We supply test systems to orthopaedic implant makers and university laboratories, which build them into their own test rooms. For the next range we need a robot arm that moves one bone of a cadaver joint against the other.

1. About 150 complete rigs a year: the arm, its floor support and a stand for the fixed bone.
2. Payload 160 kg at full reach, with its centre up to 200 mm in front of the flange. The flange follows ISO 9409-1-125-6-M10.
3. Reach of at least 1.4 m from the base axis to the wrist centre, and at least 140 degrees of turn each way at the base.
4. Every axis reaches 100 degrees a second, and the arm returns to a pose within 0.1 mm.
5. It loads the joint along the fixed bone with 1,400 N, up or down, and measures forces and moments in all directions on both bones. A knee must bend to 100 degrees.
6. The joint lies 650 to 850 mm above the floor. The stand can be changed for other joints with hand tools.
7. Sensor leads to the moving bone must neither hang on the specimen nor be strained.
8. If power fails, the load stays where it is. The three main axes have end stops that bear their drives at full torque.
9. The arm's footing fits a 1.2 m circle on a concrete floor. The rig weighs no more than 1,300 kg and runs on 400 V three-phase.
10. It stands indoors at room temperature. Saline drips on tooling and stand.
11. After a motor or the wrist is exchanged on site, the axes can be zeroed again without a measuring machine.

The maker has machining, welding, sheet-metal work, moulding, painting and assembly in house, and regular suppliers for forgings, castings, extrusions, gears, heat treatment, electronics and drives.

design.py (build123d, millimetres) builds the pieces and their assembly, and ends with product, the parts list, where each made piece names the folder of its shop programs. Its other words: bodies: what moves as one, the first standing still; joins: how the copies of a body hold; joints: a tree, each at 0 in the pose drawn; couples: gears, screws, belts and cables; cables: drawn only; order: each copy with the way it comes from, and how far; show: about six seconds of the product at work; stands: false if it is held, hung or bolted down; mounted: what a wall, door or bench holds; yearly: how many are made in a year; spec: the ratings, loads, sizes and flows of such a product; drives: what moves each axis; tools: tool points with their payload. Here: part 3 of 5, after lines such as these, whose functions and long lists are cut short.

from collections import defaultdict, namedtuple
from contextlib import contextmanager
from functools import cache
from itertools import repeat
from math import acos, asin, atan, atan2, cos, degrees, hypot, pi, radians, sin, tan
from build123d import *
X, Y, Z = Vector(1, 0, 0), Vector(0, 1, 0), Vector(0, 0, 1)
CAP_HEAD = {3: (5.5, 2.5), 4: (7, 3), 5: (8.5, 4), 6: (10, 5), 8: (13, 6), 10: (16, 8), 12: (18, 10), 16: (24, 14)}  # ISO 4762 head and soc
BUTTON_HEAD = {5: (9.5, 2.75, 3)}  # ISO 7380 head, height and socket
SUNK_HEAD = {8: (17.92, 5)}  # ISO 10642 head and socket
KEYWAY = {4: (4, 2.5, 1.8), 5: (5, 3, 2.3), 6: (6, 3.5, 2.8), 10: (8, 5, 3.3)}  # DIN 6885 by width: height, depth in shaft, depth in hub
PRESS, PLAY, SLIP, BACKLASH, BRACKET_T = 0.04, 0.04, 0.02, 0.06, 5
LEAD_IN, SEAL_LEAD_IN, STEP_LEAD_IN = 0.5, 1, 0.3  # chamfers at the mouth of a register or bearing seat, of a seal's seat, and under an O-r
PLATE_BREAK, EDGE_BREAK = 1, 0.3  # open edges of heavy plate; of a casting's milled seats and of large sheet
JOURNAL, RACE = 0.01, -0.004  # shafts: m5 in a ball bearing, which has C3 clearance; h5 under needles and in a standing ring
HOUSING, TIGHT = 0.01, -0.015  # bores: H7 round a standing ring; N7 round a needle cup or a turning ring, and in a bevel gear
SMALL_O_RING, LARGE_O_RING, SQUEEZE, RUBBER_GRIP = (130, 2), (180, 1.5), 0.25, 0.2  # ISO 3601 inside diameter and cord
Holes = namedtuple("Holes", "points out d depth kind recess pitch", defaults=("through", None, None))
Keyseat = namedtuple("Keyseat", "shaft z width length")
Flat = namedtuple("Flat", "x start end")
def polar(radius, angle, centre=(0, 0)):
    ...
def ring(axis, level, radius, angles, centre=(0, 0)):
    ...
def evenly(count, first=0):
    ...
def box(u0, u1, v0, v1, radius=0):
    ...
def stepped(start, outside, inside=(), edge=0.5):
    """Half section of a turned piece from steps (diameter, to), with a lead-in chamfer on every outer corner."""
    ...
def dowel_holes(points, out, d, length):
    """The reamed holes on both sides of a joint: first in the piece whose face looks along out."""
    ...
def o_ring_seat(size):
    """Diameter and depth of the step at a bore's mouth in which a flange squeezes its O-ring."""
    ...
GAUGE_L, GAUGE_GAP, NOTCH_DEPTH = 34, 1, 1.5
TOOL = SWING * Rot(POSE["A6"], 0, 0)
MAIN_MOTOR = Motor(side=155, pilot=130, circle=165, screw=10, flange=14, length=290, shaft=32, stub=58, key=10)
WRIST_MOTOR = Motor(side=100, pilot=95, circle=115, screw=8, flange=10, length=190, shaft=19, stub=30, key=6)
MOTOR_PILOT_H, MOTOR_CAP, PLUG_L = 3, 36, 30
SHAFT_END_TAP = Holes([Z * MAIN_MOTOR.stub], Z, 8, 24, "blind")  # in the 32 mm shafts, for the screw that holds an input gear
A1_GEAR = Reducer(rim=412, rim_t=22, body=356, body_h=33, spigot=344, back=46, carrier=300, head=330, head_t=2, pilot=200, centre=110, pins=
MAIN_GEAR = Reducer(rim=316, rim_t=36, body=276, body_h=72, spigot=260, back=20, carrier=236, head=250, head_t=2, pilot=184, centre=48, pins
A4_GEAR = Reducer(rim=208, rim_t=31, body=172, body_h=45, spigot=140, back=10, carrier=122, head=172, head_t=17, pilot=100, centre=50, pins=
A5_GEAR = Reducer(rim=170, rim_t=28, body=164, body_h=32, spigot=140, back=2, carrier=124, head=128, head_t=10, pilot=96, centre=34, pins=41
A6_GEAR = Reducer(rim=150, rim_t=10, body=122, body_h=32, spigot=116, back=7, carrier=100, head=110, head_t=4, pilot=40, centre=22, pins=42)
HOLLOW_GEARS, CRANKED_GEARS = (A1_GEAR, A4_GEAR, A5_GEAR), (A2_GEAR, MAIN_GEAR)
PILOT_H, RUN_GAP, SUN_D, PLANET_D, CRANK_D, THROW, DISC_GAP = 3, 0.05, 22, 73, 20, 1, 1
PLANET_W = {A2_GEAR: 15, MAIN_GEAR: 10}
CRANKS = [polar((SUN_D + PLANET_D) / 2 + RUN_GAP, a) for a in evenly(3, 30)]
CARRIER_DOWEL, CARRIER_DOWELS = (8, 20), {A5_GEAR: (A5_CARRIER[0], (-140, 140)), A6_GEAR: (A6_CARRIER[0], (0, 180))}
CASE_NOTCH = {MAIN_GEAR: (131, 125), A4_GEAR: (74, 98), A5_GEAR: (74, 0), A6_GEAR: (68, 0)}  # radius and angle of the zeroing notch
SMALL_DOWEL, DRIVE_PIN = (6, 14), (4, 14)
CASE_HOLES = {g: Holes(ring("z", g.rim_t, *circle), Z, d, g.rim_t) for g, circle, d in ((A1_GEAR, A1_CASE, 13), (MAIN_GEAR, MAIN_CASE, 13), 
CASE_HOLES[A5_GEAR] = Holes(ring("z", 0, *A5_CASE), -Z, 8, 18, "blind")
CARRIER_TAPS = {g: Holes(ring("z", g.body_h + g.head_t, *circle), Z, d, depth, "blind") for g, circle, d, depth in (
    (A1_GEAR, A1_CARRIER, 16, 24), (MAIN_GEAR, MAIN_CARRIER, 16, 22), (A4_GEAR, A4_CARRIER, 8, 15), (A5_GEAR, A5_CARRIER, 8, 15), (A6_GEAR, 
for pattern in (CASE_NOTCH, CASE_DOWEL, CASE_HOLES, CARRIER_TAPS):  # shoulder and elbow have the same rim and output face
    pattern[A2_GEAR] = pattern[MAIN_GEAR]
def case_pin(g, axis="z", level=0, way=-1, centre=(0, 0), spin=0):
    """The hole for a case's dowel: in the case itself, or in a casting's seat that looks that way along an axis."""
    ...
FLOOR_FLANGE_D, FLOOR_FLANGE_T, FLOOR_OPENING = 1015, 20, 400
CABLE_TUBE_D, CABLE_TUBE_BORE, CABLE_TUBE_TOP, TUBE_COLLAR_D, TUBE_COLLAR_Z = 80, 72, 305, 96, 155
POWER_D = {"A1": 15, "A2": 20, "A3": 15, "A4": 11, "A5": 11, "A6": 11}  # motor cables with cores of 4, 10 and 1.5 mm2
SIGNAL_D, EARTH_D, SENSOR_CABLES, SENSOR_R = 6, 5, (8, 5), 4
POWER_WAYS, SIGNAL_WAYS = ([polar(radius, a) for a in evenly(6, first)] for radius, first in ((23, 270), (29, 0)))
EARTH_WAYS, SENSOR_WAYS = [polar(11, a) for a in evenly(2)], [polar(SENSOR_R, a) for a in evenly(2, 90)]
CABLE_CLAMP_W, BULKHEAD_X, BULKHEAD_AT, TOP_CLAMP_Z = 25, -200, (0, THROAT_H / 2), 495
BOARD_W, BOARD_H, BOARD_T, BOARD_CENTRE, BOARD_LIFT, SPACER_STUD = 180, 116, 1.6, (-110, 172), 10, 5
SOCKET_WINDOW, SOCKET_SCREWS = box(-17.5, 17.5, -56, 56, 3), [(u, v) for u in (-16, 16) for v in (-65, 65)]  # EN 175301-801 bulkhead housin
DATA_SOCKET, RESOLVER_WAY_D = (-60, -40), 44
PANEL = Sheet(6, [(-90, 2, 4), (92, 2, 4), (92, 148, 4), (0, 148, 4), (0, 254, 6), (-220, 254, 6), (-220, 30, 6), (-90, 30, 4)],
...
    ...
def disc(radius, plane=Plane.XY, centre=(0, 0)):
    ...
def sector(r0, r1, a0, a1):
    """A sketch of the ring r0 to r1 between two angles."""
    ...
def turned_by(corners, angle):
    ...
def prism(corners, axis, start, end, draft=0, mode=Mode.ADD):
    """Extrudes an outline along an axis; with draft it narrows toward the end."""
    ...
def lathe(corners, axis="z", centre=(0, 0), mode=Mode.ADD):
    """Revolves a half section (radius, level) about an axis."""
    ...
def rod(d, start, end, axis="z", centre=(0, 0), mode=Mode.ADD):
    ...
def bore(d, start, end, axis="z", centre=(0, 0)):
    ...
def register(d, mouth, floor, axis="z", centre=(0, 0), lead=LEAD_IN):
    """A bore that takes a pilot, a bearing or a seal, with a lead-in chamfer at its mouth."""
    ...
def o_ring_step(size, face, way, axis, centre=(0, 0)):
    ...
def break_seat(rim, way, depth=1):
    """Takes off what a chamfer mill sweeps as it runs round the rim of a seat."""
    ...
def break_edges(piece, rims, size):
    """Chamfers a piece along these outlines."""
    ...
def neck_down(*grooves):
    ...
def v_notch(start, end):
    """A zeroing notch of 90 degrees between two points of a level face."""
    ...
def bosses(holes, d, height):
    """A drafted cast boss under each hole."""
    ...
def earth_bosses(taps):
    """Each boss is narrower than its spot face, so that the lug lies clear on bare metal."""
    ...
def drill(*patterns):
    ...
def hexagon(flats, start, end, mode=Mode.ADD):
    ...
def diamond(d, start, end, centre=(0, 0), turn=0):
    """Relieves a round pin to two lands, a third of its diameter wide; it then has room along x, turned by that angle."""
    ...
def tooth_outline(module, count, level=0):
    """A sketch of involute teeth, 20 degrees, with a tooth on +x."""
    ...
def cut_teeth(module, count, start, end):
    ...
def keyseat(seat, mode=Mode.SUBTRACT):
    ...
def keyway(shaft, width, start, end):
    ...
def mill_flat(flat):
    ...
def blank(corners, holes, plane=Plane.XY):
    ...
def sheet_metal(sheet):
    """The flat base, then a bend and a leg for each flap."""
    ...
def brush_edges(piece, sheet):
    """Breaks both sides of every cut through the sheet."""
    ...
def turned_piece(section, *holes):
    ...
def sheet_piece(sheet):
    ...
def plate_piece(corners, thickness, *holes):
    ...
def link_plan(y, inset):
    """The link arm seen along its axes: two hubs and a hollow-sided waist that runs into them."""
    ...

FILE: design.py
@cache
def link_skin():
    with BuildPart() as skin:
        extrude(link_plan(LINK_BACK, 0), 150, taper=1.2)
        with BuildSketch():
            with BuildLine():
                ThreePointArc(*LINK_ARCH)
                Polyline(LINK_ARCH[0], (LINK_ARCH[0][0], -200), (LINK_ARCH[2][0], -200), LINK_ARCH[2])
            make_face()
        extrude(amount=200, both=True, mode=Mode.INTERSECT)
        fillet(skin.faces().sort_by(Axis.Y)[0].edges(), LINK_EDGE)
        for (x, y), way in zip(HUB_FACES.items(), (1, -1)):
            lathe([(0, y), (MAIN_GEAR.body / 2, y), (HUB_R - 1, LINK_BACK), (0, LINK_BACK)], "y", (x, 0))
            prism(box(*sorted((x + way * LUG_FROM, x + way * LUG_TO)), -LUG_HALF - 2, LUG_HALF + 2, 6), "y", LINK_BACK, y + LUG_DEPTH, 1.5)
        prism(LUG_BUTTRESS, "y", LINK_BACK, HUB_FACES[0] - 2, 12)
        prism(ZERO_MARK, "y", LINK_BACK, LINK_BACK - 30, 1.5)
        bosses(LINK_PAD_TAPS, 26, 24)
        bosses(LINK_BOSS_TAPS, 24, 30)
        earth_bosses(LINK_EARTH_TAP)
    return skin.part


@cache
def link_room():
    """Both dishes, the hollow waist and the ports between them."""
    with BuildPart() as room:
        for (x, y), angle in zip(HUB_FACES.items(), LINK_GAUGE_ANGLES):
            floor, seat = y - HUB_FLOOR - 2, y - COVER_SEAT_H
            rod(SCALLOP_D, floor, -410, "y", polar(SCALLOP_R, angle, (x, 0)))
            lathe([(0, y + 10), (HUB_BORE / 2 - 4, y + 10), (HUB_BORE / 2 - 4, seat), (COVER_SEAT_R, seat), (COVER_SEAT_R + 2, floor), (DISH_R, floor, 2), (DISH_R + 3, -410), (0, -410)], "y", (x, 0))
        prism(LINK_HOLLOW, "z", LINK_WALL - WAIST, WAIST - LINK_WALL)
        for x0, x1, y in LINK_PORTS:
            with BuildSketch(Plane.YZ.offset(x0)):
                with Locations((y, 0)):
                    SlotOverall(*LINK_PORT, rotation=90)
            extrude(amount=x1 - x0)
    return room.part


def make_link_arm():
    with BuildPart() as link:
        add(link_skin())
        add(link_room(), mode=Mode.SUBTRACT)
        prism(box(ZERO_MARK_END, ZERO_MARK_END + 10, -40, 40), "y", LINK_BACK + 1, LINK_BACK - 31, mode=Mode.SUBTRACT)
        for x, y in HUB_FACES.items():
            register(MAIN_GEAR.pilot, y, y - PILOT_H - 1, "y", (x, 0))
            bore(HUB_BORE, y, y - COVER_SEAT_H, "y", (x, 0))
            o_ring_step(SMALL_O_RING, y - COVER_SEAT_H, 1, "y", (x, 0))
        drill(*LINK_HOLES, *LINK_GAUGES, *HUB_COVER_TAPS, LINK_PAD_TAPS, LINK_BOSS_TAPS, LINK_EARTH_TAP)
    return link.part


@cache
def make_hub_cover():
    return turned_piece(HUB_COVER, HUB_COVER_HOLES)


def make_link_plate():
    return sheet_piece(LINK_PLATE)


# ---------------------------------------------------------------- arm and wrist


def arm_section(x, left, right, bottom, top, radius):
    return outline([(left + 2, bottom, 30), (right - 2, bottom, 30), (right, 0), (right - 3, top - 106, 50), (66, top, 25), (left + 5, top, radius), (left, 0)], across("x", x))


@cache
def arm_skin():
    with BuildPart() as skin:
        loft([arm_section(*row) for row in ARM_ROWS])
        lathe(BARREL, "y")
        prism(GUARD_PAD, "z", 120, PAD_Z, 1.5)
        prism(RIG_PAD, "z", 170, RIG_PAD_Z, 1.5)
        split(bisect_by=across("x", ARM_FRONT), keep=Keep.BOTTOM)
        bosses(SIDE_BOSS_TAPS, 20, 32)
        bosses(CORNER_BOSS_TAP, 20, 56)
        earth_bosses(ARM_EARTH_TAP)
    return skin.part


@cache
def arm_rooms():
    """The motor bay with its scoop, and the gear chamber of A3."""
    with BuildPart() as bay:
        prism(ARM_ROOM, "x", 80, ARM_FRONT - ARM_FLANGE_T)
        prism(MOTOR_WINDOW, "x", 40, ARM_FRONT + 10)
        prism(HOOD_LINING, "y", -120, 120, mode=Mode.SUBTRACT)
        rod(2 * HOOD_R, A3_MOTOR_FACE, -30, "y")
        prism(box(-84, 84, -84, 84, 12), "y", -40, 140)
        prism(SCOOP, "z", -170, 220)
    with BuildPart() as chamber:
        r, way = MAIN_GEAR.spigot / 2 - 3, MAIN_MOTOR.pilot / 2 - 4
        lathe([(0, A3_SEAT - 10), (r, A3_SEAT - 10), (r, A3_WALL, 5), (way, A3_WALL), (way, A3_MOTOR_FACE + 10), (0, A3_MOTOR_FACE + 10)], "y")
    return bay.part, chamber.part


def arm_seat_rims(way):
    """The outlines of the milled seats that look that way."""
    flats = arm_skin().faces().filter_by(Axis((0, 0, 0), way))
    return [face.outer_wire() for face in flats if round(face.center().dot(way) * sum(way), 2) in ARM_SEATS[way]]


def make_arm_housing():
    with BuildPart() as arm:
        add(arm_skin())
        break_edges(arm, arm_seat_rims(-Y) + arm_seat_rims(Z), EDGE_BREAK)
        break_seat(*arm_seat_rims(X), X)
        add(arm_rooms(), mode=Mode.SUBTRACT)
        register(MAIN_GEAR.spigot, A3_SEAT, A3_SEAT + MAIN_GEAR.back + 2, "y")
        bore(MAIN_MOTOR.pilot, A3_WALL, A3_MOTOR_FACE, "y")
        o_ring_step(SMALL_O_RING, A3_MOTOR_FACE, -1, "y")
        drill(ARM_EARTH_TAP, ARM_CASE_TAPS, A3_CASE_PIN, A3_MOTOR_TAPS, ARM_FRONT_TAPS, ARM_FRONT_PINS, GUARD_TAPS, RIG_TAPS, SIDE_BOSS_TAPS, CORNER_BOSS_TAP, ARM_PLUG)
    return arm.part


@cache
def motor_flange_skin():
    with BuildPart() as skin:
        lathe([(0, WRIST_BACK), (WRIST_R[WRIST_BACK], WRIST_BACK), (WRIST_R[WRIST_SEAM], WRIST_SEAM), (0, WRIST_SEAM)], "x")
        for point in MOTOR_EARS:
            lathe([(0, WRIST_BACK), (14, WRIST_BACK), (12, WRIST_BACK + 34, 8), (0, WRIST_BACK + 34)], "x", (point.Y, point.Z))
        for ear in WRIST_EARS:
            prism(ear, "x", WRIST_BACK, WRIST_BACK + MOTOR_FLANGE_GRIP + 2, 1.5)
        for boss in FOREARM_BOSSES:
            bosses(boss, 22, 20)
        for angle in LIGHTENING[1]:
            lathe([(0, WRIST_BACK + 30), (17, WRIST_BACK + 30, 6), (20, WRIST_SEAM), (0, WRIST_SEAM)], "x", polar(LIGHTENING[0], angle), Mode.SUBTRACT)
    return skin.part


def make_motor_flange():
    pilot_floor, bearing_floor = WRIST_BACK + MOTOR_PILOT_H + 1, WRIST_SEAM - B6206[2]
    with BuildPart() as flange:
        add(motor_flange_skin())
        for at in DRIVE_AT.values():
            bore(DRIVE_WAY, WRIST_BACK, WRIST_SEAM, "x", at)
            register(WRIST_MOTOR.pilot, WRIST_BACK, pilot_floor, "x", at)
            register(B6206[1] + HOUSING, pilot_floor, SEAL_LAND.start + 0.5, "x", at)
            register(B6206[1] + HOUSING, WRIST_SEAM, bearing_floor, "x", at)
            register(DRIVE_SEAL[1], bearing_floor, DRIVE_SEAL_X, "x", at, SEAL_LEAD_IN)
        register(B6000[1] + HOUSING, WRIST_SEAM, WRIST_SEAM - B6000[2] - TAIL_FLOAT, "x")
        drill(*WRIST_MOTOR_TAPS, MOTOR_FLANGE_HOLES, MOTOR_FLANGE_PINS, MOTOR_FLANGE_TAPS, SEAM_PINS, *FOREARM_BOSSES)
    return flange.part


@cache
def gear_housing_skin():
    with BuildPart() as skin:
        lathe(GEAR_HOUSING, "x")
    return skin.part


@cache
def gear_housing_room():
    with BuildPart() as room:
        rod(2 * GEAR_ROOM_R, WRIST_SEAM - 10, A4_SEAT + 10, "x")
        for at in DRIVE_AT.values():
            lathe([(0, WRIST_SEAM - 10), (PINION_ROOM_R, WRIST_SEAM - 10), (PINION_ROOM_R, PINION_ROOM_END, 4), (0, PINION_ROOM_END)], "x", at)
    return room.part


def make_gear_housing():
    with BuildPart() as housing:
        add(gear_housing_skin())
        add(gear_housing_room(), mode=Mode.SUBTRACT)
        register(A4_GEAR.spigot, A4_SEAT, A4_SEAT - A4_GEAR.back - 2, "x")
        drill(HOUSING_HOLES, HOUSING_PINS, A4_CASE_TAPS, A4_CASE_PIN, *HOUSING_PLUGS)
    return housing.part


def drive_shaft(axis):
    with BuildPart() as shaft:
        lathe(DRIVE_SHAFTS[axis])
        neck_down(SEAL_LAND, DRIVE_GROOVE)
        cut_teeth(MODULE, PINION_TEETH, WHEEL_X[axis] - 1, WHEEL_X[axis] + WHEEL_W + 1)
        keyway(WRIST_MOTOR.shaft, WRIST_MOTOR.key, DRIVE_START, DRIVE_START + DRIVE_SOCKET)
    return shaft.part


def make_a4_drive_shaft():
    return drive_shaft("A4")


def make_a5_drive_shaft():
    return drive_shaft("A5")


def make_a6_drive_shaft():
    return drive_shaft("A6")


def wheel(axis, seated):
    with BuildPart() as gear:
        lathe(WHEELS[axis])
        cut_teeth(MODULE, WHEEL_TEETH, 0, WHEEL_W)
        keyway(seated.shaft, seated.width, 0, WHEEL_W)
    return gear.part


def make_a4_wheel():
    return wheel("A4", A4_KEY)


def make_a5_wheel():
    return wheel("A5", TUBE_KEY)


def make_a6_wheel():
    return wheel("A6", SHAFT_KEY)


def keyed_shaft(section, seat, flat):
    with BuildPart() as shaft:
        lathe(section)
        keyseat(seat)
        mill_flat(flat)
    return shaft.part


def make_a5_tube():
    return keyed_shaft(A5_TUBE, TUBE_KEY, TUBE_FLAT)


def make_bearing_spacer():
    return turned_piece(BEARING_SPACER, SPACER_OIL_HOLE)


def make_a6_shaft():
    return keyed_shaft(A6_SHAFT, SHAFT_KEY, SHAFT_FLAT)


def side_gear_shaft(section, flat, *holes):
    with BuildPart() as shaft:
        lathe(section)
        keyseat(SIDE_KEY)
        neck_down(CLIP_GROOVE)
        mill_flat(flat)
        drill(*holes)
    return shaft.part


def make_cross_shaft():
    return side_gear_shaft(CROSS_SHAFT, CROSS_FLAT, CROSS_END_TAP)


def make_side_shaft():
    return side_gear_shaft(SIDE_SHAFT, SIDE_FLAT, SIDE_END_TAP)


@cache
def make_side_gear():
    with BuildPart() as gear:
        lathe(SIDE_GEAR)
        cut_teeth(MODULE, SIDE_TEETH, 0, SIDE_W)
        keyway(SIDE_KEY.shaft, SIDE_KEY.width, SIDE_HUB, SIDE_W)
    return gear.part


def make_idler():
    with BuildPart() as gear:
        lathe(IDLER)
        cut_teeth(MODULE, IDLER_TEETH, 0, SIDE_W)
    return gear.part


def make_idler_stud():
    return turned_piece(IDLER_STUD)


@cache
def wrist_body_skin():
    with BuildPart() as skin:
        lathe(NECK_OUTSIDE, "x")
        lathe(KNUCKLE, "y")
        lathe(NECK_BOSS, "y", NECK_BOSS_AT)
        for z in (-9, 9):
            prism(A5_GAUGE_EAR, "z", 0, z, 3)
    return skin.part


@cache
def wrist_body_room():
    with BuildPart() as room:
        lathe(KNUCKLE_ROOM, "y")
        lathe(NECK_ROOM, "x")
    return room.part


def make_wrist_body():
    with BuildPart() as body:
        add(wrist_body_skin())
        add(wrist_body_room(), mode=Mode.SUBTRACT)
        register(A4_GEAR.pilot, NECK_BACK, NECK_BACK + PILOT_H + 1, "x")
        bore(B6206[1] + HOUSING, NECK_BACK, TUBE_SHOULDER + B6206[2], "x")
        bore(NECK_WAY, NECK_BACK, NECK_WAY_END, "x")
        bore(A5_GEAR.head + 6, A5_FACE - 20, A5_FACE, "y")
        register(A5_GEAR.pilot, A5_FACE, A5_FACE + PILOT_H + 1, "y")
        register(B6001[1] + HOUSING, KNUCKLE_ROOM[-1][1], CROSS_BEARING_Y + B6001[2], "y", lead=SEAL_LEAD_IN)
        bore(BEARING_RELIEF, 0, CROSS_BEARING_Y + B6001[2] + 1, "y")
        drill(NECK_HOLES, KNUCKLE_HOLES, KNUCKLE_PINS, NECK_PLUG, KNUCKLE_PLUG, A4_GAUGE, A5_GAUGE)
    return body.part


def cheek_outline():
    """The round gear case, drawn out toward the flange."""
    with BuildSketch(across("y", A5_SEAT)) as sketch:
        Circle(CHEEK_R)
        add(outline([polar(CHEEK_R, -74), (CHEEK_END, -58, 30), (CHEEK_END, 58, 30), polar(CHEEK_R, 74)]))
    return sketch.sketch


@cache
def swing_skin():
    with BuildPart() as skin:
        extrude(cheek_outline(), A5_SEAT - CHEEK_Y, -Y)
        fillet(skin.edges().group_by(Axis.Y)[0], CHEEK_BLEND)
        rod(2 * CHEEK_R, A5_SEAT, COVER_Y, "y")
        prism(WEB, "y", A5_SEAT, -10)
        lathe(NOSE, "x")
        bosses(SWING_PLUG._replace(points=[SWING_PLUG.points[0] - Y * 2]), 30, 10)
    return skin.part


@cache
def swing_rooms():
    """The chambers of the side gears and of the last mitre pair."""
    with BuildPart() as side:
        rod(2 * SIDE_ROOM_R, GEAR_FLOOR, COVER_Y - 10, "y")
    with BuildPart() as nose:
        lathe([(0, NOSE_ROOM), (NOSE_ROOM_R, NOSE_ROOM, 4), (NOSE_ROOM_R, A6_SEAT + 10), (0, A6_SEAT + 10)], "x")
    return side.part, nose.part


def make_swing_housing():
    register_floor = A5_SEAT - A5_GEAR.back - 0.5
    with BuildPart() as swing:
        add(swing_skin())
        add(swing_rooms(), mode=Mode.SUBTRACT)
        register(A5_GEAR.spigot, A5_SEAT, register_floor, "y")
        bore(COVER_REGISTER, COVER_Y, COVER_Y + 4, "y")
        bore(CAP_SPOT_D, SEALING_CAP_Y, 80, "y", SIDE_SHAFT_AT)
        register(BEVEL_WAY, SEALING_CAP_Y, 0, "y", SIDE_SHAFT_AT, SEAL_LEAD_IN)
        bore(SIDE_SPOT_D, SIDE_SEAT_MOUTH, 0, "y", SIDE_SHAFT_AT)
        register(B6002[1] + HOUSING, register_floor, BEARING_LIP - WAVE_WASHER[2], "y")
        bore(CROSS_WAY, GEAR_FLOOR, register_floor, "y")
        register(B6005[1] + HOUSING, SIDE_SEAT_MOUTH, BEARING_LIP, "y", SIDE_SHAFT_AT)
        bore(SIDE_GEAR_WAY, GEAR_CEILING, BEARING_LIP, "y", SIDE_SHAFT_AT)
        bore(IDLER_ROOM_D, GEAR_CEILING, GEAR_FLOOR, "y", (SIDE_STEP, 0))
        bore(*SIDE_GROOVE, "y", SIDE_SHAFT_AT)
        register(A6_GEAR.spigot, A6_SEAT, A6_SEAT - A6_GEAR.back - 1, "x")
        o_ring_step(LARGE_O_RING, COVER_Y, 1, "y")
        drill(A5_CASE_HOLES, A5_CASE_PIN, A6_CASE_TAPS, A6_CASE_PIN, WRIST_COVER_TAPS, SWING_PLUG, NOSE_PLUG, IDLER_SEAT)
    return swing.part


def make_wrist_cover():
    return turned_piece(WRIST_COVER, WRIST_COVER_HOLES, COVER_PLUG)

def make_tool_flange():
    with BuildPart() as flange:
        lathe(TOOL_FLANGE)
        v_notch(*FLANGE_NOTCH)
        drill(FLANGE_HOLES, FLANGE_DOWELS, FLANGE_TAPS, FLANGE_PIN)
    return flange.part


# ---------------------------------------------------------------- tooling and specimen


def make_adapter():
    return turned_piece(ADAPTER, ADAPTER_HOLES, ADAPTER_TAPS, ADAPTER_PIN, ADAPTER_PINS)


def make_retaining_ring():
    return turned_piece(RETAINING_RING, RING_HOLES)


def make_wrist_cylinder():
    with BuildPart() as cylinder:
        lathe(WRIST_CYLINDER)
        neck_down(CYLINDER_SEAM)
        drill(CYLINDER_TAPS, CYLINDER_PIN_HOLES, CYLINDER_CELL_PIN)
    return cylinder.part


def make_tool_hub():
    return turned_piece(TOOL_HUB, HUB_HOLES, HUB_TAPS, HUB_CELL_PINS, HUB_PINS, BUTTON_SEAT, HUB_MARKER_HOLE)


def make_angle_bracket():
    with BuildPart() as bracket:
        prism(ANGLE_SECTION, "y", -ANGLE_HALF, ANGLE_HALF)
        for end in (Plane((HUB_END, 0, 0), Z, X), Plane((POT_X, 0, ANGLE_TOP), X, Z)):
            corners = outline(box(0, 2 * ANGLE_HALF, -2 * ANGLE_HALF, 2 * ANGLE_HALF), end) - disc(ANGLE_HALF, end)
            extrude(corners, ANGLE_T, end.z_dir, mode=Mode.SUBTRACT)
        drill(ANGLE_HOLES, ANGLE_PINS, ANGLE_TAPS, MARKER_TAPS)
    return bracket.part


def make_upper_pot():
    return turned_piece(pot_section(*UPPER_POT), *pot_taps(*UPPER_POT))


def make_lower_pot():
    return turned_piece(pot_section(*LOWER_POT), *pot_taps(*LOWER_POT))


def collar(d):
    with BuildPart() as clamp:
        lathe(collar_section(d))
        prism(box(0, d, -COLLAR_SLIT / 2, COLLAR_SLIT / 2), "z", 0, COLLAR_H, mode=Mode.SUBTRACT)
        drill(*collar_holes(d))
    return clamp.part


def make_upper_collar():
    return collar(UPPER_POT[0])


def make_lower_collar():
    return collar(LOWER_POT[0])


def bone(rows):
    """Lofts a bone end through ellipses: z, centre x and y, half width and half depth."""
    sections = []
    for z, x, y, a, b in rows:
        with BuildSketch(Plane((x, y, z))) as sketch:
            Ellipse(a, b)
        sections.append(sketch.sketch)
    loft(sections)


def make_femur():
    floor = ANGLE_TOP + ANGLE_T + POT_FLOOR
    with BuildPart() as femur:
        rod(UPPER_POT[0] - 2 * POT_WALL - 0.4, floor, floor + UPPER_POT[1] - POT_FLOOR, "z", (POT_X, 0))
        bone(FEMUR_ROWS)
        lathe([(0, KNEE.X - 34), (CONDYLE_R, KNEE.X - 36, 16), (CONDYLE_R, KNEE.X - 6, 8), (CONDYLE_R - 5, KNEE.X, 4), (CONDYLE_R, KNEE.X + 6, 8),
               (CONDYLE_R, KNEE.X + 36, 16), (0, KNEE.X + 34)], "x", (KNEE.Y, KNEE.Z))
    return femur.part


def make_tibia():
    """The lower half of the practice knee; its plateau is hollowed about the axis of flexion, and notched behind for the upper pot."""
    knee = (STAND * Pos(0, 0, POT_Z)).inverse() * TOOL * Pos(KNEE)
    with BuildPart() as tibia:
        rod(LOWER_POT[0] - 2 * POT_WALL - 0.4, POT_FLOOR, LOWER_POT[1])
        bone(TIBIA_ROWS)
        fillet(tibia.edges().group_by(Axis.Z)[-1], PLATEAU_BLEND)
        with Locations(knee * Rot(0, 90, 0)):
            Cylinder(CONDYLE_R + 1.5, 140, mode=Mode.SUBTRACT)
        fillet(tibia.faces().filter_by(GeomType.CYLINDER).sort_by(Axis.Z)[-1].edges(), HOLLOW_BLEND)
        with Locations(knee * Rot(FULL_FLEXION, 0, 0) * Pos(POT_X - KNEE.X, -KNEE.Y, -UPPER_POT[1] / 2)):
            Cylinder(UPPER_POT[0] / 2 + POT_CLEARANCE, UPPER_POT[1], mode=Mode.SUBTRACT)
        fillet(tibia.faces().filter_by(GeomType.CYLINDER).sort_by(SortBy.AREA)[0].edges(), HOLLOW_BLEND)
    return tibia.part


# ---------------------------------------------------------------- guard, outrigger and hose fittings


def make_guard_plate():
    with BuildPart() as guard:
        sheet_metal(GUARD)
        brush_edges(guard, GUARD)
    return guard.part


def make_clamp_bracket():
    return sheet_piece(CLAMP_BRACKET)


def make_outrigger_plate():
    return sheet_piece(RIG_PLATE)


def make_outrigger_tube():
    with BuildPart() as tube:
        with BuildLine() as path:
            FilletPolyline((RIG_X, RIG_START, RIG_Z), (RIG_X, RIG_Y, RIG_Z), (RIG_X, RIG_Y, RIG_TOP), radius=RIG_BEND)
        with BuildSketch(Plane((RIG_X, RIG_START, RIG_Z), z_dir=Y)):
            Circle(RIG_TUBE_D / 2)
            Circle(RIG_TUBE_D / 2 - RIG_TUBE_WALL, mode=Mode.SUBTRACT)
        sweep(path=path.wire())
    return tube.part


def make_stub_tube():
    with BuildPart() as tube:
        rod(RIG_TUBE_D, 0, -STUB_L, "y")
        bore(RIG_TUBE_D - 2 * RIG_TUBE_WALL, 0, -STUB_L, "y")
    return tube.part


def clamp_half(holes):
    with BuildPart() as half:
        prism(CLAMP_SECTION, "y", -CLAMP_W / 2, CLAMP_W / 2)
        bore(RIG_TUBE_D, -CLAMP_W, CLAMP_W, "y")
        drill(holes)
    return half.part


@cache
def make_clamp_base():
    return clamp_half(CLAMP_TAPS)


@cache
def make_clamp_cap():
    return clamp_half(CLAMP_HOLES)


def make_trumpet_plate():
    return plate_piece(TRUMPET_PLATE, CLAMP_PLATE_T, *TRUMPET_PLATE_HOLES)


def make_end_plate():
    return plate_piece(END_PLATE, CLAMP_PLATE_T, *END_PLATE_HOLES)


@cache
def band_outline(lug):
    """Half of the clamp ring round the tool flange, with its two ears."""
    with BuildSketch() as sketch:
        Circle(BAND_D / 2 + BAND_WALL)
        add(outline(box(-BAND_EAR, BAND_EAR, 1, 13)))
        if lug:
            add(outline([(u, v if v > 100 else 60, r if v > 100 else 0) for u, v, r in BAND_LUG]))
        fillet([v for v in sketch.vertices() if v.Y > 2 and abs(hypot(v.X, v.Y) - BAND_D / 2 - BAND_WALL) < 0.01], 5.5)
        Circle(BAND_D / 2, mode=Mode.SUBTRACT)
        add(outline(box(-200, 200, -200, 1)), mode=Mode.SUBTRACT)
    return sketch.sketch


def make_flange_band():
    with BuildPart() as band:
        extrude(band_outline(True), BAND_W, Z)
        prism(BAND_LUG, "z", *BAND_LUG_Z)
        drill(BAND_TAPS, STUB_SEAT, STUB_SCREW)
    return band.part


def make_band_cap():
    with BuildPart() as cap:
        extrude(band_outline(False), BAND_W, Z)
        drill(BAND_CAP_HOLES)
    return cap.part


@cache
def make_wear_ring_half():
    """A half shell with a rib that grips in a groove of the hose."""
    r, outer, half = HOSE_D / 2 + 1.5, WEAR_RING_D / 2, WEAR_RING_W / 2
    with BuildPart() as shell:
        with BuildSketch(Plane.XZ):
            with BuildLine():
                Polyline((r + 4, -half), (r, -half), (r, -4), (HOSE_D / 2 - RIB_DEPTH, 0), (r, 4), (r, half), (r + 4, half))
                ThreePointArc((r + 4, half), (outer, 0), (r + 4, -half))
            make_face()
        revolve(axis=Axis.Z, revolution_arc=180)
        drill(WEAR_RING_HOLE, WEAR_RING_NUT)
    return shell.part


# ---------------------------------------------------------------- stand


def profile_section(nx, ny):
    """A slotted profile of nx by ny cells: its outline, the centres of its core holes, and its voids."""
    w, h, corners = nx * GRID / 2, ny * GRID / 2, []
    half_cell = [(u + s * FLUTE, FLUTE * (s == 0)) for u in FLUTES[::-1] for s in (1, 0, -1)] + SLOT
    for turn, half, out, cells in ((0, w, h, nx), (90, h, w, ny), (180, w, h, nx), (270, h, w, ny)):
        side = [(1 - half, -out)]
        for k in range(cells):
            middle = (k + 0.5) * GRID - half
            side += [(middle - u, v - out) for u, v in half_cell] + [(middle + u, v - out) for u, v in half_cell[::-1]]
        corners += turned_by(side + [(half - 1, -out)], turn)
    cores = [((i + 0.5) * GRID - w, (k + 0.5) * GRID - h) for i in range(nx) for k in range(ny)]
    voids = [[polar(VOID, a, (i * GRID - w, 0)) for a in evenly(4)] for i in range(1, nx, 2)] if ny > 1 else []
    return corners, cores, voids


def profile(nx, ny, length, *holes):
    corners, cores, voids = profile_section(nx, ny)
    with BuildPart() as bar:
        extrude(blank(corners, [(*p, CORE_HOLE) for p in cores]), length, Z)
        for void in voids:
            prism(void, "z", 0, length, mode=Mode.SUBTRACT)
        drill(*holes)
    return bar.part


@cache
def make_stand_foot():
    return profile(4, 2, FOOT_L)


@cache
def make_lower_post():
    return profile(2, 2, LOWER_POST_L, ANCHOR_SEATS)


@cache
def make_upper_post():
    return profile(2, 2, UPPER_POST_L)


@cache
def make_stand_beam():
    return profile(2, 1, BEAM_L)


@cache
def make_gusset():
    with BuildPart() as gusset:
        prism(GUSSET_OUTSIDE, "z", -GRID, GRID)
        prism(GUSSET_INSIDE, "z", -GRID, GRID, mode=Mode.SUBTRACT)
        drill(*GUSSET_HOLES)
    return gusset.part


@cache
def make_joining_plate():
    return sheet_piece(JOINING_PLATE)


def make_table_plate():
    with BuildPart() as plate:
        prism(TABLE, "z", 0, TABLE_T)
        rod(CELL_RECESS - SLIP, TABLE_T, TABLE_T + PILOT_H)
        chamfer(plate.edges().group_by(Axis.Z)[-1], LEAD_IN)
        drill(TABLE_HOLES, TABLE_TAPS, TABLE_PIN, TABLE_MARKER_TAP)
    return plate.part


def make_pot_plate():
    with BuildPart() as plate:
        prism(POT_PLATE, "z", 0, POT_PLATE_T)
        bore(CELL_SPIGOT, 0, POT_PLATE_T)
        drill(POT_PLATE_HOLES, POT_PLATE_PINS, POT_PLATE_TAPS)
    return plate.part


def make_marker_block():
    return plate_piece(MARKER, MARKER_SIZE, MARKER_HOLE, MARKER_SOCKET)


# ---------------------------------------------------------------- bought: standard parts


@cache
def cap_screw(d, length):
    head, socket = CAP_HEAD[d]
    with BuildPart() as screw:
        lathe([(0, -length), (d / 2 - 0.5, -length), (d / 2, 0.5 - length), (d / 2, 0), (head / 2, 0), (head / 2, 0.9 * d), (head / 2 - 0.09 * d, d), (0, d)])
        hexagon(socket, 0.45 * d, d, Mode.SUBTRACT)
    return screw.part


@cache
def button_screw(d, length):
    head, height, socket = BUTTON_HEAD[d]
    with BuildPart() as screw:
        lathe([(0, -length), (d / 2, -length), (d / 2, 0), (head / 2, 0), (head / 2, 0.15 * height), (0.42 * head, 0.55 * height), (0.22 * head, height), (0, height)])
        hexagon(socket, 0.3 * height, height, Mode.SUBTRACT)
    return screw.part


def sunk_screw(d, length):
    head, socket = SUNK_HEAD[d]
    with BuildPart() as screw:
        lathe([(0, -length), (d / 2 - 0.5, -length), (d / 2, 0.5 - length), (d / 2, (d - head) / 2), (head / 2, 0), (0, 0)])
        hexagon(socket, -0.4 * d, 0, Mode.SUBTRACT)
    return screw.part


@cache
def make_base_bolt():
    with BuildPart() as bolt:
        rod(20, -60, 0)
        hexagon(30, 0, 12.5)
    return bolt.part


@cache
def washer(inside, outside, thickness):
    with BuildPart() as piece:
        rod(outside, 0, thickness)
        bore(inside, 0, thickness)
    return piece.part


@cache
def make_floor_anchor():
    """Stud, washer and nut, as far as they stand above the concrete."""
    with BuildPart() as anchor:
        rod(16, -FLOOR_FLANGE_T, 32)
        rod(38, 0, 3)
        hexagon(24, 3, 17)
    return anchor.part


@cache
def make_cable_grommet():
    return turned_piece(stepped(-14, [(CABLE_TUBE_BORE + 0.4, 0), (CABLE_TUBE_D - 1, 3)], [(CABLE_TUBE_BORE - 4, 3)], 1))


def make_panel_grommet():
    return turned_piece(stepped(-PANEL.t - 2, [(RESOLVER_WAY_D + 0.4, 0), (RESOLVER_WAY_D + 6, 2)], [(RESOLVER_WAY_D - 6, 2)]))


@cache
def make_cable_clamp():
    """Grips every cable, so that A1 twists them between its two copies and pulls on no terminal."""
    with BuildPart() as clamp:
        rod(CABLE_TUBE_BORE + 0.4, 0, CABLE_CLAMP_W)
        chamfer(clamp.edges().filter_by(GeomType.CIRCLE), 1)
        for sizes, ways in ((POWER_D.values(), POWER_WAYS), (repeat(SIGNAL_D), SIGNAL_WAYS), (repeat(EARTH_D), EARTH_WAYS), (SENSOR_CABLES, SENSOR_WAYS)):
            for d, at in zip(sizes, ways):
                bore(d, 0, CABLE_CLAMP_W, centre=at)
    return clamp.part


def strap(inside, thickness, width):
    """A band drawn tight, with its lock toward +x."""
    half = width / 2 + 1.6
    with BuildPart() as band:
        rod(inside + 2 * thickness, -width / 2, width / 2)
        prism(box(0, inside / 2 + 6, -4, 4, 1), "z", -half, half)
        bore(inside, -half, half)
    return band.part


def make_cable_tie():
    return strap(2 * BUNDLE_R - 1.5, 1.3, 4.8)


def make_conduit_strap():
    return strap(CONDUIT_D - 2 * RUN_GAP, 1.3, 20)


def make_harness_clip():
    """A worm-drive clip, with band, housing and screw as one."""
    with BuildPart() as clip:
        add(strap(2 * BUNDLE_R - 1.5, 0.7, 9))
        rod(7, -9, 13, "y", (BUNDLE_R + 3.5, 0))
    return clip.part


@cache
def make_stop_pin():
    d, length, wall = STOP_PIN
    with BuildPart() as pin:
        lathe(stepped(-length, [(d + PRESS, 0)], [(d - 2 * wall, 0)], 1))
        prism(box(0, d, -0.5, 0.5), "z", -length, 0, mode=Mode.SUBTRACT)
    return pin.part


def make_wave_washer():
    """Three waves, at their fitted height."""
    inside, outside, height = WAVE_WASHER
    rise = (height - WAVE_T) / 2
    rims = [Edge.make_spline([(*polar(d / 2, a), rise * (1 + cos(radians(3 * a)))) for a in evenly(36)], periodic=True) for d in (inside, outside)]
    with BuildPart() as spring:
        extrude(Face.make_surface_from_curves(*rims), WAVE_T, Z)
    return spring.part


@cache
def make_earth_lug():
    length, centre = LUG_MOUTH[0], LUG_MOUTH[1:]
    with BuildPart() as lug:
        rod(11, 0, LUG_T)
        prism(box(0, length - 1, -2.5, 2.5), "z", 0, LUG_T)
        rod(6.8, length - 8, length, "x", centre)
        bore(5, length - 8, length, "x", centre)
        bore(6.5, 0, LUG_T)
    return lug.part


@cache
def make_slot_nut(d=5):
    with BuildPart() as nut:
        prism([(-5, 0), (-5, -2.1), (-4, -3.1), (4, -3.1), (5, -2.1), (5, 0), (2.9, 0), (2.9, 1.3), (-2.9, 1.3), (-2.9, 0)], "x", -2.9, 2.9)
        bore(d, -4, 2)
    return nut.part


@cache
def make_post_connector():
    """The plug of an anchor fastener: its screw lies in it from the front. z runs out of the post's face, and y up the post."""
    with BuildPart() as connector:
        lathe(stepped(-ANCHOR_SEATS.depth, [(ANCHOR_SEATS.d - PLAY, 0)]))
        for d, start, end in ((4.3, -ANCHOR_SEATS.d, ANCHOR_HEAD.Y), (7.2, ANCHOR_HEAD.Y, ANCHOR_SEATS.d)):
            bore(d, start, end, "y", (0, ANCHOR_HEAD.Z))
    return connector.part


@cache
def oil_plug(d, length, collar_d, collar_h, socket):
    with BuildPart() as plug:
        lathe(stepped(-length, [(d, 0), (collar_d, collar_h)]))
        hexagon(socket, -2, collar_h, Mode.SUBTRACT)
    return plug.part


@cache
def make_gauge_cartridge():
    """With its cap on and its pin drawn back, as one."""
    with BuildPart() as gauge:
        lathe(stepped(-GAUGE_L, [(3, 5 - GAUGE_L), (6.8, -10), (8, 0), (10, 9)], edge=1))
        hexagon(5, 5, 9, Mode.SUBTRACT)
    return gauge.part


@cache
def circlip(inside, outside, thickness, gap):
    """A retaining ring as it sits in its groove, open toward +x; its lugs are left off."""
    with BuildPart() as clip:
        add(washer(inside, outside, thickness))
        prism(box(0, outside, -gap / 2, gap / 2), "z", 0, thickness, mode=Mode.SUBTRACT)
    return clip.part


@cache
def parallel_key(seat):
    with BuildPart() as key:
        with BuildSketch():
            SlotOverall(seat.length, seat.width)
        extrude(amount=KEYWAY[seat.width][0])
    return key.part


@cache
def bearing_ring(size, outer):
    """A ring of a deep-groove ball bearing; the row of balls is drawn on the inner ring."""
    d, od, width = size
    middle, ball = (d + od) / 4, (od - d) * 0.14
    with BuildPart() as piece:
        r0, r1 = (middle + 0.6 * ball, od / 2) if outer else (d / 2, middle - 0.6 * ball)
        lathe(box(r0, r1, 0, width))
        with Locations((0, 0, width / 2)):
            Torus(middle, ball + 0.03 * outer, mode=Mode.SUBTRACT if outer else Mode.ADD)
    return piece.part


def needle_bearing(size):
    """Drawn cup and needles as one sleeve."""
    return turned_piece(stepped(0, [(size[1], size[2])], [(size[0] + PLAY, size[2])]))


@cache
def shaft_seal(size):
    r, outer, w = (size[0] - RUBBER_GRIP) / 2, (size[1] + RUBBER_GRIP) / 2, size[2]
    return turned_piece([(r + 1.5, 0), (outer, 0), (outer, w), (outer - 2, w), (outer - 2, 2), (r + 3, 2), (r + 2.5, w - 0.5), (r + 1.5, w - 0.5), (r, 0.7 * w)])


def make_tube_seal():
    r, outer, w = (TUBE_SEAL[0] - RUBBER_GRIP) / 2, (TUBE_SEAL[1] + RUBBER_GRIP) / 2, TUBE_SEAL[2]
    return turned_piece([(r + 1, 0), (outer, 0), (outer, w), (r + 1, w), (r, 0.3 * w)])


def sealing_cap(d, width):
    return turned_piece(stepped(-width, [(d + RUBBER_GRIP, 0)], [(d - 5, -2.5), (0, 0)]))


@cache
def o_ring(size):
    """Drawn round, in the middle of its seat's depth."""
    inside, cord = size
    with BuildPart() as seal:
        with Locations((0, 0, -o_ring_seat(size)[1] / 2)):
            Torus((inside + cord) / 2, cord / 2)
    return seal.part


@cache
def dowel_pin(d, length):
    return turned_piece(stepped(0, [(d + 0.01, length)]))


@cache
def diamond_pin(d, length):
    """A locating pin with a round m6 shank and a relieved g6 head."""
    with BuildPart() as pin:
        lathe([(0, 0), (d / 2 - 0.5, 0), ((d + 0.01) / 2, 0.5), ((d + 0.01) / 2, length / 2 - 1), (d / 2 - 0.5, length / 2 - 0.5),
               ((d - 0.01) / 2, length / 2), ((d - 0.01) / 2, length - 1.5), (d / 2 - 0.5, length), (0, length)])
        diamond(d, length / 2 - 0.25, length)
    return pin.part


def make_set_screw():
    with BuildPart() as screw:
        lathe(stepped(-10, [(8, 0)]))
        hexagon(4, -4, 0, Mode.SUBTRACT)
    return screw.part


def make_marker_cap():
    return turned_piece([(0, -7), (BUTTON_SEAT.d / 2 + PRESS, -7), (BUTTON_SEAT.d / 2 + PRESS, 0), (6, 0), (6, 7, 3), (0, 7)])


def make_data_socket():
    return turned_piece(stepped(-14, [(16, 0), (22, 4), (15, 14)], [(0, 5), (10, 14)]))


def make_socket_nut():
    with BuildPart() as nut:
        hexagon(24, 0, 8)
        bore(16, 0, 8)
    return nut.part


@cache
def make_board_spacer():
    with BuildPart() as spacer:
        hexagon(5.5, 0, BOARD_LIFT)
        rod(3, -SPACER_STUD, 0)
        bore(3, 2, BOARD_LIFT)
    return spacer.part


def make_motor_socket():
    with BuildPart() as socket:
        prism(box(-21.5, 21.5, -70, 70, 4), "z", 0, 4)
        prism(box(-21.5, 21.5, -60, 60, 4), "z", 4, 29)
        prism(SOCKET_WINDOW, "z", 18, 29, mode=Mode.SUBTRACT)
        drill(Holes([Vector(*p, 4) for p in SOCKET_SCREWS], Z, 4.5, 4))
    return socket.part


# ---------------------------------------------------------------- bought: servomotors, flange face at z = 0


def motor_levels(m):
    """Ends of the stator, of the brake and of the square case, and the diameter inside."""
    rear = MOTOR_CAP - m.length
    return -m.flange - 14, rear + 0.2 * m.length, rear + 14, rear, 0.84 * m.side

def motor_plugs(m):
    """Mouth and direction of the power plug and of the resolver plug."""
    rear = MOTOR_CAP - m.length
    if m is WRIST_MOTOR:
        return [(Vector(x, 36, rear - PLUG_L / 2), -Z) for x in (-24, 24)]
    return [(Vector(x, m.side / 2 + PLUG_L, rear + 24), Y) for x in (-22, 22)]


@cache
def motor_case(m):
    front, middle, back, rear, inside = motor_levels(m)
    h, relief = m.side / 2, m.circle / 2 * cos(pi / 4) - CAP_HEAD[m.screw][0] / 2 - 1
    with BuildPart() as case:
        prism(box(-h, h, -h, h, m.side / 8), "z", -m.flange, 0)
        prism([c for a in evenly(4) for c in turned_by([(h, relief - 6, 3), (relief + 1, relief - 2), (relief - 2, relief + 1), (relief - 6, h, 3)], a)], "z", rear, -m.flange)
        lathe([(0, -m.length), (0.3 * m.side, -m.length, 5), (0.3 * m.side, rear), (0, rear)])
        rod(m.pilot - SLIP, 0, MOTOR_PILOT_H)
        for (mouth, way), d in zip(motor_plugs(m), (20 if m is WRIST_MOTOR else 40, 20)):
            with Locations(Plane(mouth, z_dir=way)):
                Cylinder(d / 2, PLUG_L - 8 * (m is WRIST_MOTOR) + 2, align=(Align.CENTER, Align.CENTER, Align.MAX))
        bore(inside, back, -m.flange - 2)
        bore(1.8 * m.shaft, rear + 2, -2)
        bore(m.shaft + 2 * RUN_GAP, rear - 4, MOTOR_PILOT_H)
        bore(0.5 * m.side, 6 - m.length, rear - 2)
        drill(Holes(ring("z", 0, m.circle / 2, evenly(4, 45)), Z, m.screw + 1, m.flange))
    return case.part


@cache
def motor_stator(m):
    front, middle, back, rear, inside = motor_levels(m)
    r, gap = inside / 2, 0.27 * m.side
    return turned_piece([(gap, middle + 14), (gap + 3, middle + 14), (gap + 3, middle + 2, 3), (r - 3, middle + 2, 3), (r - 3, middle + 14), (r, middle + 14),
                         (r, front - 2), (r - 3, front - 2), (r - 3, front + 10, 3), (gap + 3, front + 10, 3), (gap + 3, front - 2), (gap, front - 2)])


@cache
def motor_rotor(m):
    """Shaft with magnets, brake disc and key."""
    front, middle, back, rear, inside = motor_levels(m)
    with BuildPart() as rotor:
        lathe(stepped(10 - m.length, [(m.shaft, back), (m.shaft + 6, middle - 10), (0.6 * m.side, middle - 6), (m.shaft + 6, middle + 14), (0.54 * m.side - 1.6, front - 2),
                                      (m.shaft + 6, -m.flange - 2), (m.shaft, m.stub)]))
        keyseat(Keyseat(m.shaft, 0.6 * m.stub, m.key, 0.65 * m.stub), Mode.ADD)
        if m is not WRIST_MOTOR:
            drill(SHAFT_END_TAP)
    return rotor.part


@cache
def motor_brake(m):
    front, middle, back, rear, inside = motor_levels(m)
    return turned_piece(stepped(back, [(inside, middle - 2)], [(m.shaft + 10, middle - 10.2), (0.6 * m.side + 2, middle - 5.8), (m.shaft + 10, middle - 2)]))


@cache
def motor_resolver(m):
    return turned_piece(stepped(10 - m.length, [(0.5 * m.side, MOTOR_CAP - m.length - 2)], [(m.shaft + 1, MOTOR_CAP - m.length - 2)]))


@cache
def motor_bearing(m):
    return turned_piece(stepped(RUN_GAP, [(1.8 * m.shaft, 10)], [(m.shaft + PLAY, 10)]))


# ---------------------------------------------------------------- bought: cycloidal reducers


def reducer_levels(g):
    """The band in which the discs run, the output face, and the width of a main bearing."""
    length = g.back + g.body_h
    return round(0.24 * length) - g.back, g.body_h - round(0.3 * length), g.body_h + g.head_t, round(0.15 * length)


def end_wall(g):
    """Where the wall ends that closes a hollow reducer's case and keeps its input shaft."""
    return round(0.04 * (g.back + g.body_h), 1) * (g in HOLLOW_GEARS) - g.back


def input_steps(g):
    """An input shaft's collar behind that wall, and its neck in it."""
    return [(g.centre + 6, -g.back - RUN_GAP), (g.centre - 6, end_wall(g) + RUN_GAP), (g.centre, g.body_h)]


def reducer_windows(g):
    """Circle and diameter of the carrier's six posts."""
    return (g.carrier + g.centre) / 4 - 3, round((g.carrier - g.centre) / 5)


def carrier_pins(g):
    return dowel_holes(ring("z", g.body_h + g.head_t, *CARRIER_DOWELS[g]), Z, *CARRIER_DOWEL)[0]


@cache
def reducer_case(g):
    low, high, face, b = reducer_levels(g)
    wall = [(g.centre - 6 + 2 * RUN_GAP, end_wall(g))] if g in HOLLOW_GEARS else []
    with BuildPart() as case:
        lathe(stepped(-g.back, [(g.spigot - PLAY, 0), (g.rim, g.rim_t), (g.body, g.body_h)], wall + [(g.carrier + 8, low), (g.carrier + 2, high), (g.carrier + 8, g.body_h)]))
        with BuildSketch(Plane.XY.offset(low + 1)):
            with PolarLocations(g.carrier / 2 + 1, g.pins):
                Circle(0.7 * g.carrier / g.pins)
        extrude(amount=high - low - 2)
        if g in CASE_NOTCH:
            radius, angle = CASE_NOTCH[g]
            v_notch(*(Vector(*polar(r, angle), g.rim_t if g is A6_GEAR else g.body_h) for r in (radius - 5, radius + 15)))
            drill(case_pin(g))
        if g in CRANKED_GEARS:
            neck_down(STOP_NECK)
        drill(CASE_HOLES[g])
    return case.part


@cache
def reducer_carrier(g):
    low, high, face, b = reducer_levels(g)
    circle, post = reducer_windows(g)
    race, way = g.carrier - 2 * RUN_GAP, g.centre + 2 * RUN_GAP
    with BuildPart() as carrier:
        lathe(stepped(end_wall(g) + 0.5, [(g.carrier + 5, low - b - RUN_GAP), (race, low)], [(way, low)], 0.3))
        lathe(stepped(high, [(race, high + b + RUN_GAP), (g.carrier + 4, g.body_h + 0.5), (g.head, face), (g.pilot - PLAY, face + PILOT_H)], [(way, face + PILOT_H)], 0.3))
        with BuildSketch(Plane.XY.offset(low)):
            with PolarLocations(circle, 6):
                Circle(post / 2)
        extrude(amount=high - low)
        if g in CRANKED_GEARS:
            bore(g.pilot - 10, face - PLANET_W[g] - 2, face + PILOT_H)
            for centre in CRANKS:
                bore(CRANK_D, -g.back, face, centre=centre)
        if g is A4_GEAR:
            lathe(stepped(g.body_h + 1, [(g.centre + 8, face + PILOT_H)], [(DRIVE_WAY, face + PILOT_H - DRIVE_SEAL[2]), (DRIVE_SEAL[1], face + PILOT_H)]))
            bore(7.5, g.body_h, face, centre=polar(*CASE_NOTCH[g]))
        if g in CARRIER_DOWELS:
            drill(carrier_pins(g))
        drill(CARRIER_TAPS[g])
    return carrier.part


@cache
def reducer_disc(g):
    """A lobed disc, drawn centred and clear of the pins."""
    low, high, face, b = reducer_levels(g)
    circle, post = reducer_windows(g)
    lobe = 0.7 * g.carrier / g.pins
    tip, step = g.carrier / 2 + 0.7 - lobe, 360 / (g.pins - 1)
    with BuildPart() as piece:
        with BuildSketch():
            make_face([Edge.make_three_point_arc(polar(tip, a), polar(tip - lobe, a + step / 2), polar(tip, a + step)) for a in evenly(g.pins - 1)])
            Circle(g.centre / 2 + 0.5, mode=Mode.SUBTRACT)
            with PolarLocations(circle, 6):
                Circle(post / 2, mode=Mode.SUBTRACT)
            if g in CRANKED_GEARS:
                with Locations(CRANKS):
                    Circle(CRANK_D / 2 + 2 * THROW + 1 + RUN_GAP, mode=Mode.SUBTRACT)
        extrude(amount=(high - low - DISC_GAP) / 2, dir=Z)
    return piece.part


@cache
def reducer_crank(g):
    """A crankshaft with its two eccentrics and its planet gear, whose teeth are left off."""
    low, high, face, b = reducer_levels(g)
    with BuildPart() as crank:
        lathe(stepped(1 - g.back, [(CRANK_D, face - PLANET_W[g] - 2), (PLANET_D, face - 2)]))
        for end, throw in ((low + 1, THROW), (high - 1, -THROW)):
            rod(CRANK_D + 2 * THROW + 2, (low + high) / 2, end, centre=(throw, 0))
    return crank.part


@cache
def reducer_bearing(g):
    return turned_piece(box(g.carrier / 2, g.carrier / 2 + 4, 0, reducer_levels(g)[3]))


@cache
def reducer_seal(g):
    return turned_piece([(g.carrier / 2 + 1.7, -1), (g.carrier / 2 + 3, -3), (g.carrier / 2 + 4, -3), (g.carrier / 2 + 4, 0), (g.carrier / 2 + 3, 0)])


def main_input(motor_face):
    """The input gear of a main reducer: a keyed sleeve that slides onto the motor shaft, the sun at its far end, and a bore for the screw that holds it."""
    face, end = reducer_levels(MAIN_GEAR)[2], motor_face + MAIN_MOTOR.stub
    with BuildPart() as gear:
        lathe(stepped(motor_face + 8, [(MAIN_GEAR.centre - 2, 14), (SUN_D, face - 2)], [(MAIN_MOTOR.shaft + SLIP, end), (SHAFT_END_TAP.d + 1, face - 2)]))
        keyway(MAIN_MOTOR.shaft, MAIN_MOTOR.key, motor_face, end)
    return gear.part


def make_a1_centre_gear():
    low, high = RING_Z - A1_TEETH_Z[1], RING_Z - A1_TEETH_Z[0]
    with BuildPart() as gear:
        extrude(tooth_outline(A1_MODULE, A1_WHEEL_TEETH, low), high - low, Z)
        lathe(stepped(high - 1, input_steps(A1_GEAR)))
        bore(CABLE_TUBE_D + 6, low, A1_GEAR.body_h)
    return gear.part


def make_a4_reducer_input():
    start, end = WHEEL_X["A4"] - A4_SEAT - 2, A4_GEAR.body_h
    with BuildPart() as shaft:
        lathe(stepped(start, [(WHEEL_BORE["A4"], start + WHEEL_W + 2), *input_steps(A4_GEAR)], [(34, end - HK3020[2]), (HK3020[1] + TIGHT, end)]))
        keyseat(A4_KEY._replace(z=A4_KEY.z - A4_SEAT))
    return shaft.part


def make_a5_reducer_input():
    shoulder, end = -BEVEL_BACK - A5_SEAT, -24 - A5_SEAT
    with BuildPart() as shaft:
        lathe(stepped(0, [(A5_GEAR.centre, shoulder), (30, end)], [(20, end)]))
        mill_flat(Flat(TUBE_FLAT.x, shoulder, end))
    return shaft.part


def make_a6_reducer_input():
    start, shoulder = 2 * SIDE_STEP - SHAFT_FRONT - A6_SEAT, 2 * SIDE_STEP + MITRE_BACK - A6_SEAT
    clip = reducer_levels(A6_GEAR)[2] + PILOT_H + RUN_GAP
    with BuildPart() as shaft:
        lathe(stepped(start, [(SIDE_MITRE.shaft + JOURNAL, shoulder), (A6_GEAR.centre + 6, 0.5 - A6_GEAR.back - RUN_GAP), (A6_GEAR.centre, clip), (A6_GEAR.centre + 6, clip + 2)]))
        mill_flat(Flat(SIDE_MITRE.flat, start, shoulder))
    return shaft.part


@cache
def bevel_gear(count, mate, width, shaft, flat, back, hub):
    """A straight bevel gear with its apex at the origin, a dished face and a flatted bore."""
    cone, reach = atan2(count, mate), MODULE * hypot(count, mate) / 2
    base = asin(sin(cone) * cos(radians(20)))
    root, tip = cone - atan(1.25 * MODULE / reach), cone + atan(MODULE / reach)
    involute = lambda g: acos(cos(g) / cos(base)) / sin(base) - acos(tan(base) / tan(g)) if g > base else 0
    flank = [(tan(g), degrees(pi / 2 / count - BACKLASH / MODULE / count + involute(cone) - involute(g))) for g in (root, (root + cone) / 2, cone, (cone + tip) / 2, tip)]
    edge = lambda r, g: (r / cos(g - cone) * sin(g), r / cos(g - cone) * cos(g))
    toe, heel = edge(reach - width, root - 0.05), edge(reach, root - 0.05)
    with BuildPart() as gear:
        loft([outline([polar(z * r, a + side * half) for a in evenly(count) for side in (-1, 1) for r, half in flank[::-side]], Plane.XY.offset(z)) for z in (8, reach)], ruled=True)
        lathe([(0, toe[1] + BEVEL_DISH), (toe[0] - BEVEL_DISH, toe[1] + BEVEL_DISH), toe, edge(reach - width, tip + 0.05), edge(reach, tip + 0.05), heel, (0, heel[1])], mode=Mode.INTERSECT)
        rod(hub, heel[1], back)
        extrude(disc((shaft + TIGHT) / 2) - outline(box(flat, shaft, -shaft, shaft)), back, Z, mode=Mode.SUBTRACT)
    return gear.part


# ---------------------------------------------------------------- bought: sensors and hose package


def load_cell(height, seam, sockets):
    """A six-axis cell: a hub that three beams join to the outer ring, under a thin lid."""
    with BuildPart() as cell:
        lathe(stepped(0, [(CELL_D, height - 1), (56, height), (CELL_SPIGOT - SLIP, height + PILOT_H)], [(CELL_RECESS, PILOT_H + 1), (0, height + PILOT_H)]))
        neck_down(seam)
        for angle in evenly(3):
            extrude(sector(29, CELL_RECESS / 2, angle + 8, angle + 112), height - 3, Z, mode=Mode.SUBTRACT)
        for d, angle in sockets:
            extrude(disc(d / 2, cell_socket(angle).offset(-2)), SOCKET_L + 2)
        drill(cell_holes(height), cell_taps(height), cell_pins(height), dowel_holes(ring("z", 0, *CELL_PIN), -Z, *SMALL_DOWEL)[0])
    return cell.part


def cell_socket(angle):
    return Plane((*polar(CELL_D / 2, angle), SOCKET_Z), Z, polar(1, angle))


@cache
def lead_plug(d):
    """A moulded plug with its coupling nut as one, screwed onto a socket that starts at z = 0."""
    outside, length = LEAD_PLUGS[d]
    return turned_piece(stepped(2, [(outside, SOCKET_L + 4), (outside - 2, length)], [(d, SOCKET_L), (0, length)], 0.3))


def cell_pins(height):
    return dowel_holes(ring("z", height, *CELL_HUB_PINS), Z, *SMALL_DOWEL)[0]


def cell_holes(height):
    return Holes(ring("z", CELL_GRIP, *CELL_SCREWS), Z, 5.5, CELL_GRIP, recess=(9.5, height - CELL_GRIP))


def cell_taps(height):
    return Holes(ring("z", height, *CELL_HUB_SCREWS), Z, 6, 12, "blind")


def holder_taps(foot):
    return Holes([Vector(foot, v, 0) for v in HOLDER_SCREWS], X, 6, 14, "blind")


@cache
def holder(inside, foot):
    """A hinged plastic hose clamp about z, with its foot toward +x and lugs for hinge and catch at 115 and 245 degrees."""
    r = inside / 2 + HOLDER_WALL
    with BuildPart() as clamp:
        rod(2 * r, -HOLDER_W / 2, HOLDER_W / 2)
        prism([(0, 1 - r), (foot, -32, 3), (foot, 32, 3), (0, r - 1)], "z", -HOLDER_W / 2, HOLDER_W / 2)
        for angle in (115, 245):
            prism(turned_by(box(r - 4, r + 9, -13, 13, 4), angle), "z", 4 - HOLDER_W / 2, HOLDER_W / 2 - 4)
        bore(inside, -HOLDER_W, HOLDER_W)
        drill(holder_taps(foot))
    return clamp.part


def make_holder_latch():
    """The steel toggle catch that shuts the trumpet's holder."""
    r = SLEEVE_D / 2 + HOLDER_WALL
    with BuildPart() as latch:
        prism(box(-13, 13, -11, 11, 3), "x", r - 4, r + 7)
        prism(box(-10.5, 10.5, -8.5, 8.5, 1.5), "x", r + 4, r + 7, mode=Mode.SUBTRACT)
        bore(2 * r, -HOLDER_W, HOLDER_W)
    return latch.part


def make_trumpet():
    r, seat, half, w = HOSE_D / 2 + 1, SLEEVE_D / 2, TRUMPET_L / 2, HOLDER_W / 2
    side = [(seat, w), (seat + 3, w), (seat + 3, half - 24, 30), (58, half - 4), (58, half), (r + 4, half), (r, half - 24, 30)]
    return turned_piece(side + [(c[0], -c[1], *c[2:]) for c in side[::-1]])


def make_hose_end_piece():
    """Ball socket, ball and hose collar as one."""
    seat, w = SLEEVE_D / 2, HOLDER_W / 2
    return turned_piece([(32, END_FRONT), (seat + 6, END_FRONT), (seat + 6, w), (seat, w), (seat, -w), (seat + 4, -w), (seat + 4, -48), (seat + 9, -48), (seat + 9, -58, 3), (seat - 2, -60),
                         (seat - 2, -72), (seat + 3, -74), (seat + 3, -86, 3), (32, -86)])


def make_cable_star():
    return turned_piece(stepped(END_FRONT - 10, [(64, END_FRONT), (80, END_FRONT + STAR_T)], [(STAR_BORE, END_FRONT + STAR_T)], 2))


def make_star_insert():
    with BuildPart() as insert:
        lathe(stepped(END_FRONT - 8, [(STAR_BORE + 2 * RUBBER_GRIP, END_FRONT + STAR_T - 2)], edge=1))
        for (u, v), d in zip(STAR_WAYS, SENSOR_CABLES):
            bore(d, 0, END_FRONT + STAR_T, centre=(u, v))
            prism(box(u - 0.15, u + 0.15, *sorted((v, 5 * v))), "z", 0, END_FRONT + STAR_T, mode=Mode.SUBTRACT)
    return insert.part


@cache
def hose_path():
    rear, trumpet = Plane(REAR_HOLDER), Plane(TRUMPET)
    a, b = rear.origin - rear.z_dir * HOLDER_W, rear.origin + rear.z_dir * (SPRING_SEAT_AT + SPRING_SEAT_W / 2)
    c, d = trumpet.origin - trumpet.z_dir * TRUMPET_L / 2, trumpet.origin + trumpet.z_dir * TRUMPET_L / 2
    with BuildLine() as path:
        Spline(*HOSE_TAIL, a, tangents=(Z, rear.z_dir))
        Line(a, b)
        arch = Spline(b, *HOSE_ARCH, c, tangents=(rear.z_dir, trumpet.z_dir))
        Line(c, d)
        Spline(d, *HOSE_DROP, tangents=(trumpet.z_dir, (Vector(HOSE_DROP[-1]) - HOSE_DROP[-2]).normalized()))
    return path.wire(), arch.edge()


def stations(path, count):
    """Evenly spaced planes square to a path, that don't twist about it."""
    planes, side = [], Y
    for k in range(count + 1):
        way = path.tangent_at(k / count)
        side = (side - way * side.dot(way)).normalized()
        planes.append(Plane(path.position_at(k / count), side, way))
    return planes


@cache
def hose_stations():
    return stations(hose_path()[0], 2 * round(hose_path()[0].length / RIB_PITCH))


def corrugated(planes, d, depth, clear):
    outside = [Wire.make_circle(d / 2 - RUN_GAP - depth * (k % 2), p) for k, p in enumerate(planes)]
    inside = [Wire.make_circle(clear / 2, p) for p in planes[:-2:4] + planes[-1:]]
    walls = [Face.make_surface_from_curves(a.edge(), b.edge()) for circles in (outside, inside) for a, b in zip(circles, circles[1:])]
    with BuildPart() as tube:
        add(Solid(Shell(walls + [Face(outside[k], [inside[k]]) for k in (0, -1)])).fix(), clean=False)
    return tube.part


def make_hose():
    """The stretch that the arm carries, smooth inside, simplified; its free ends are among the cables."""
    return corrugated(hose_stations(), HOSE_D, RIB_DEPTH, HOSE_BORE)
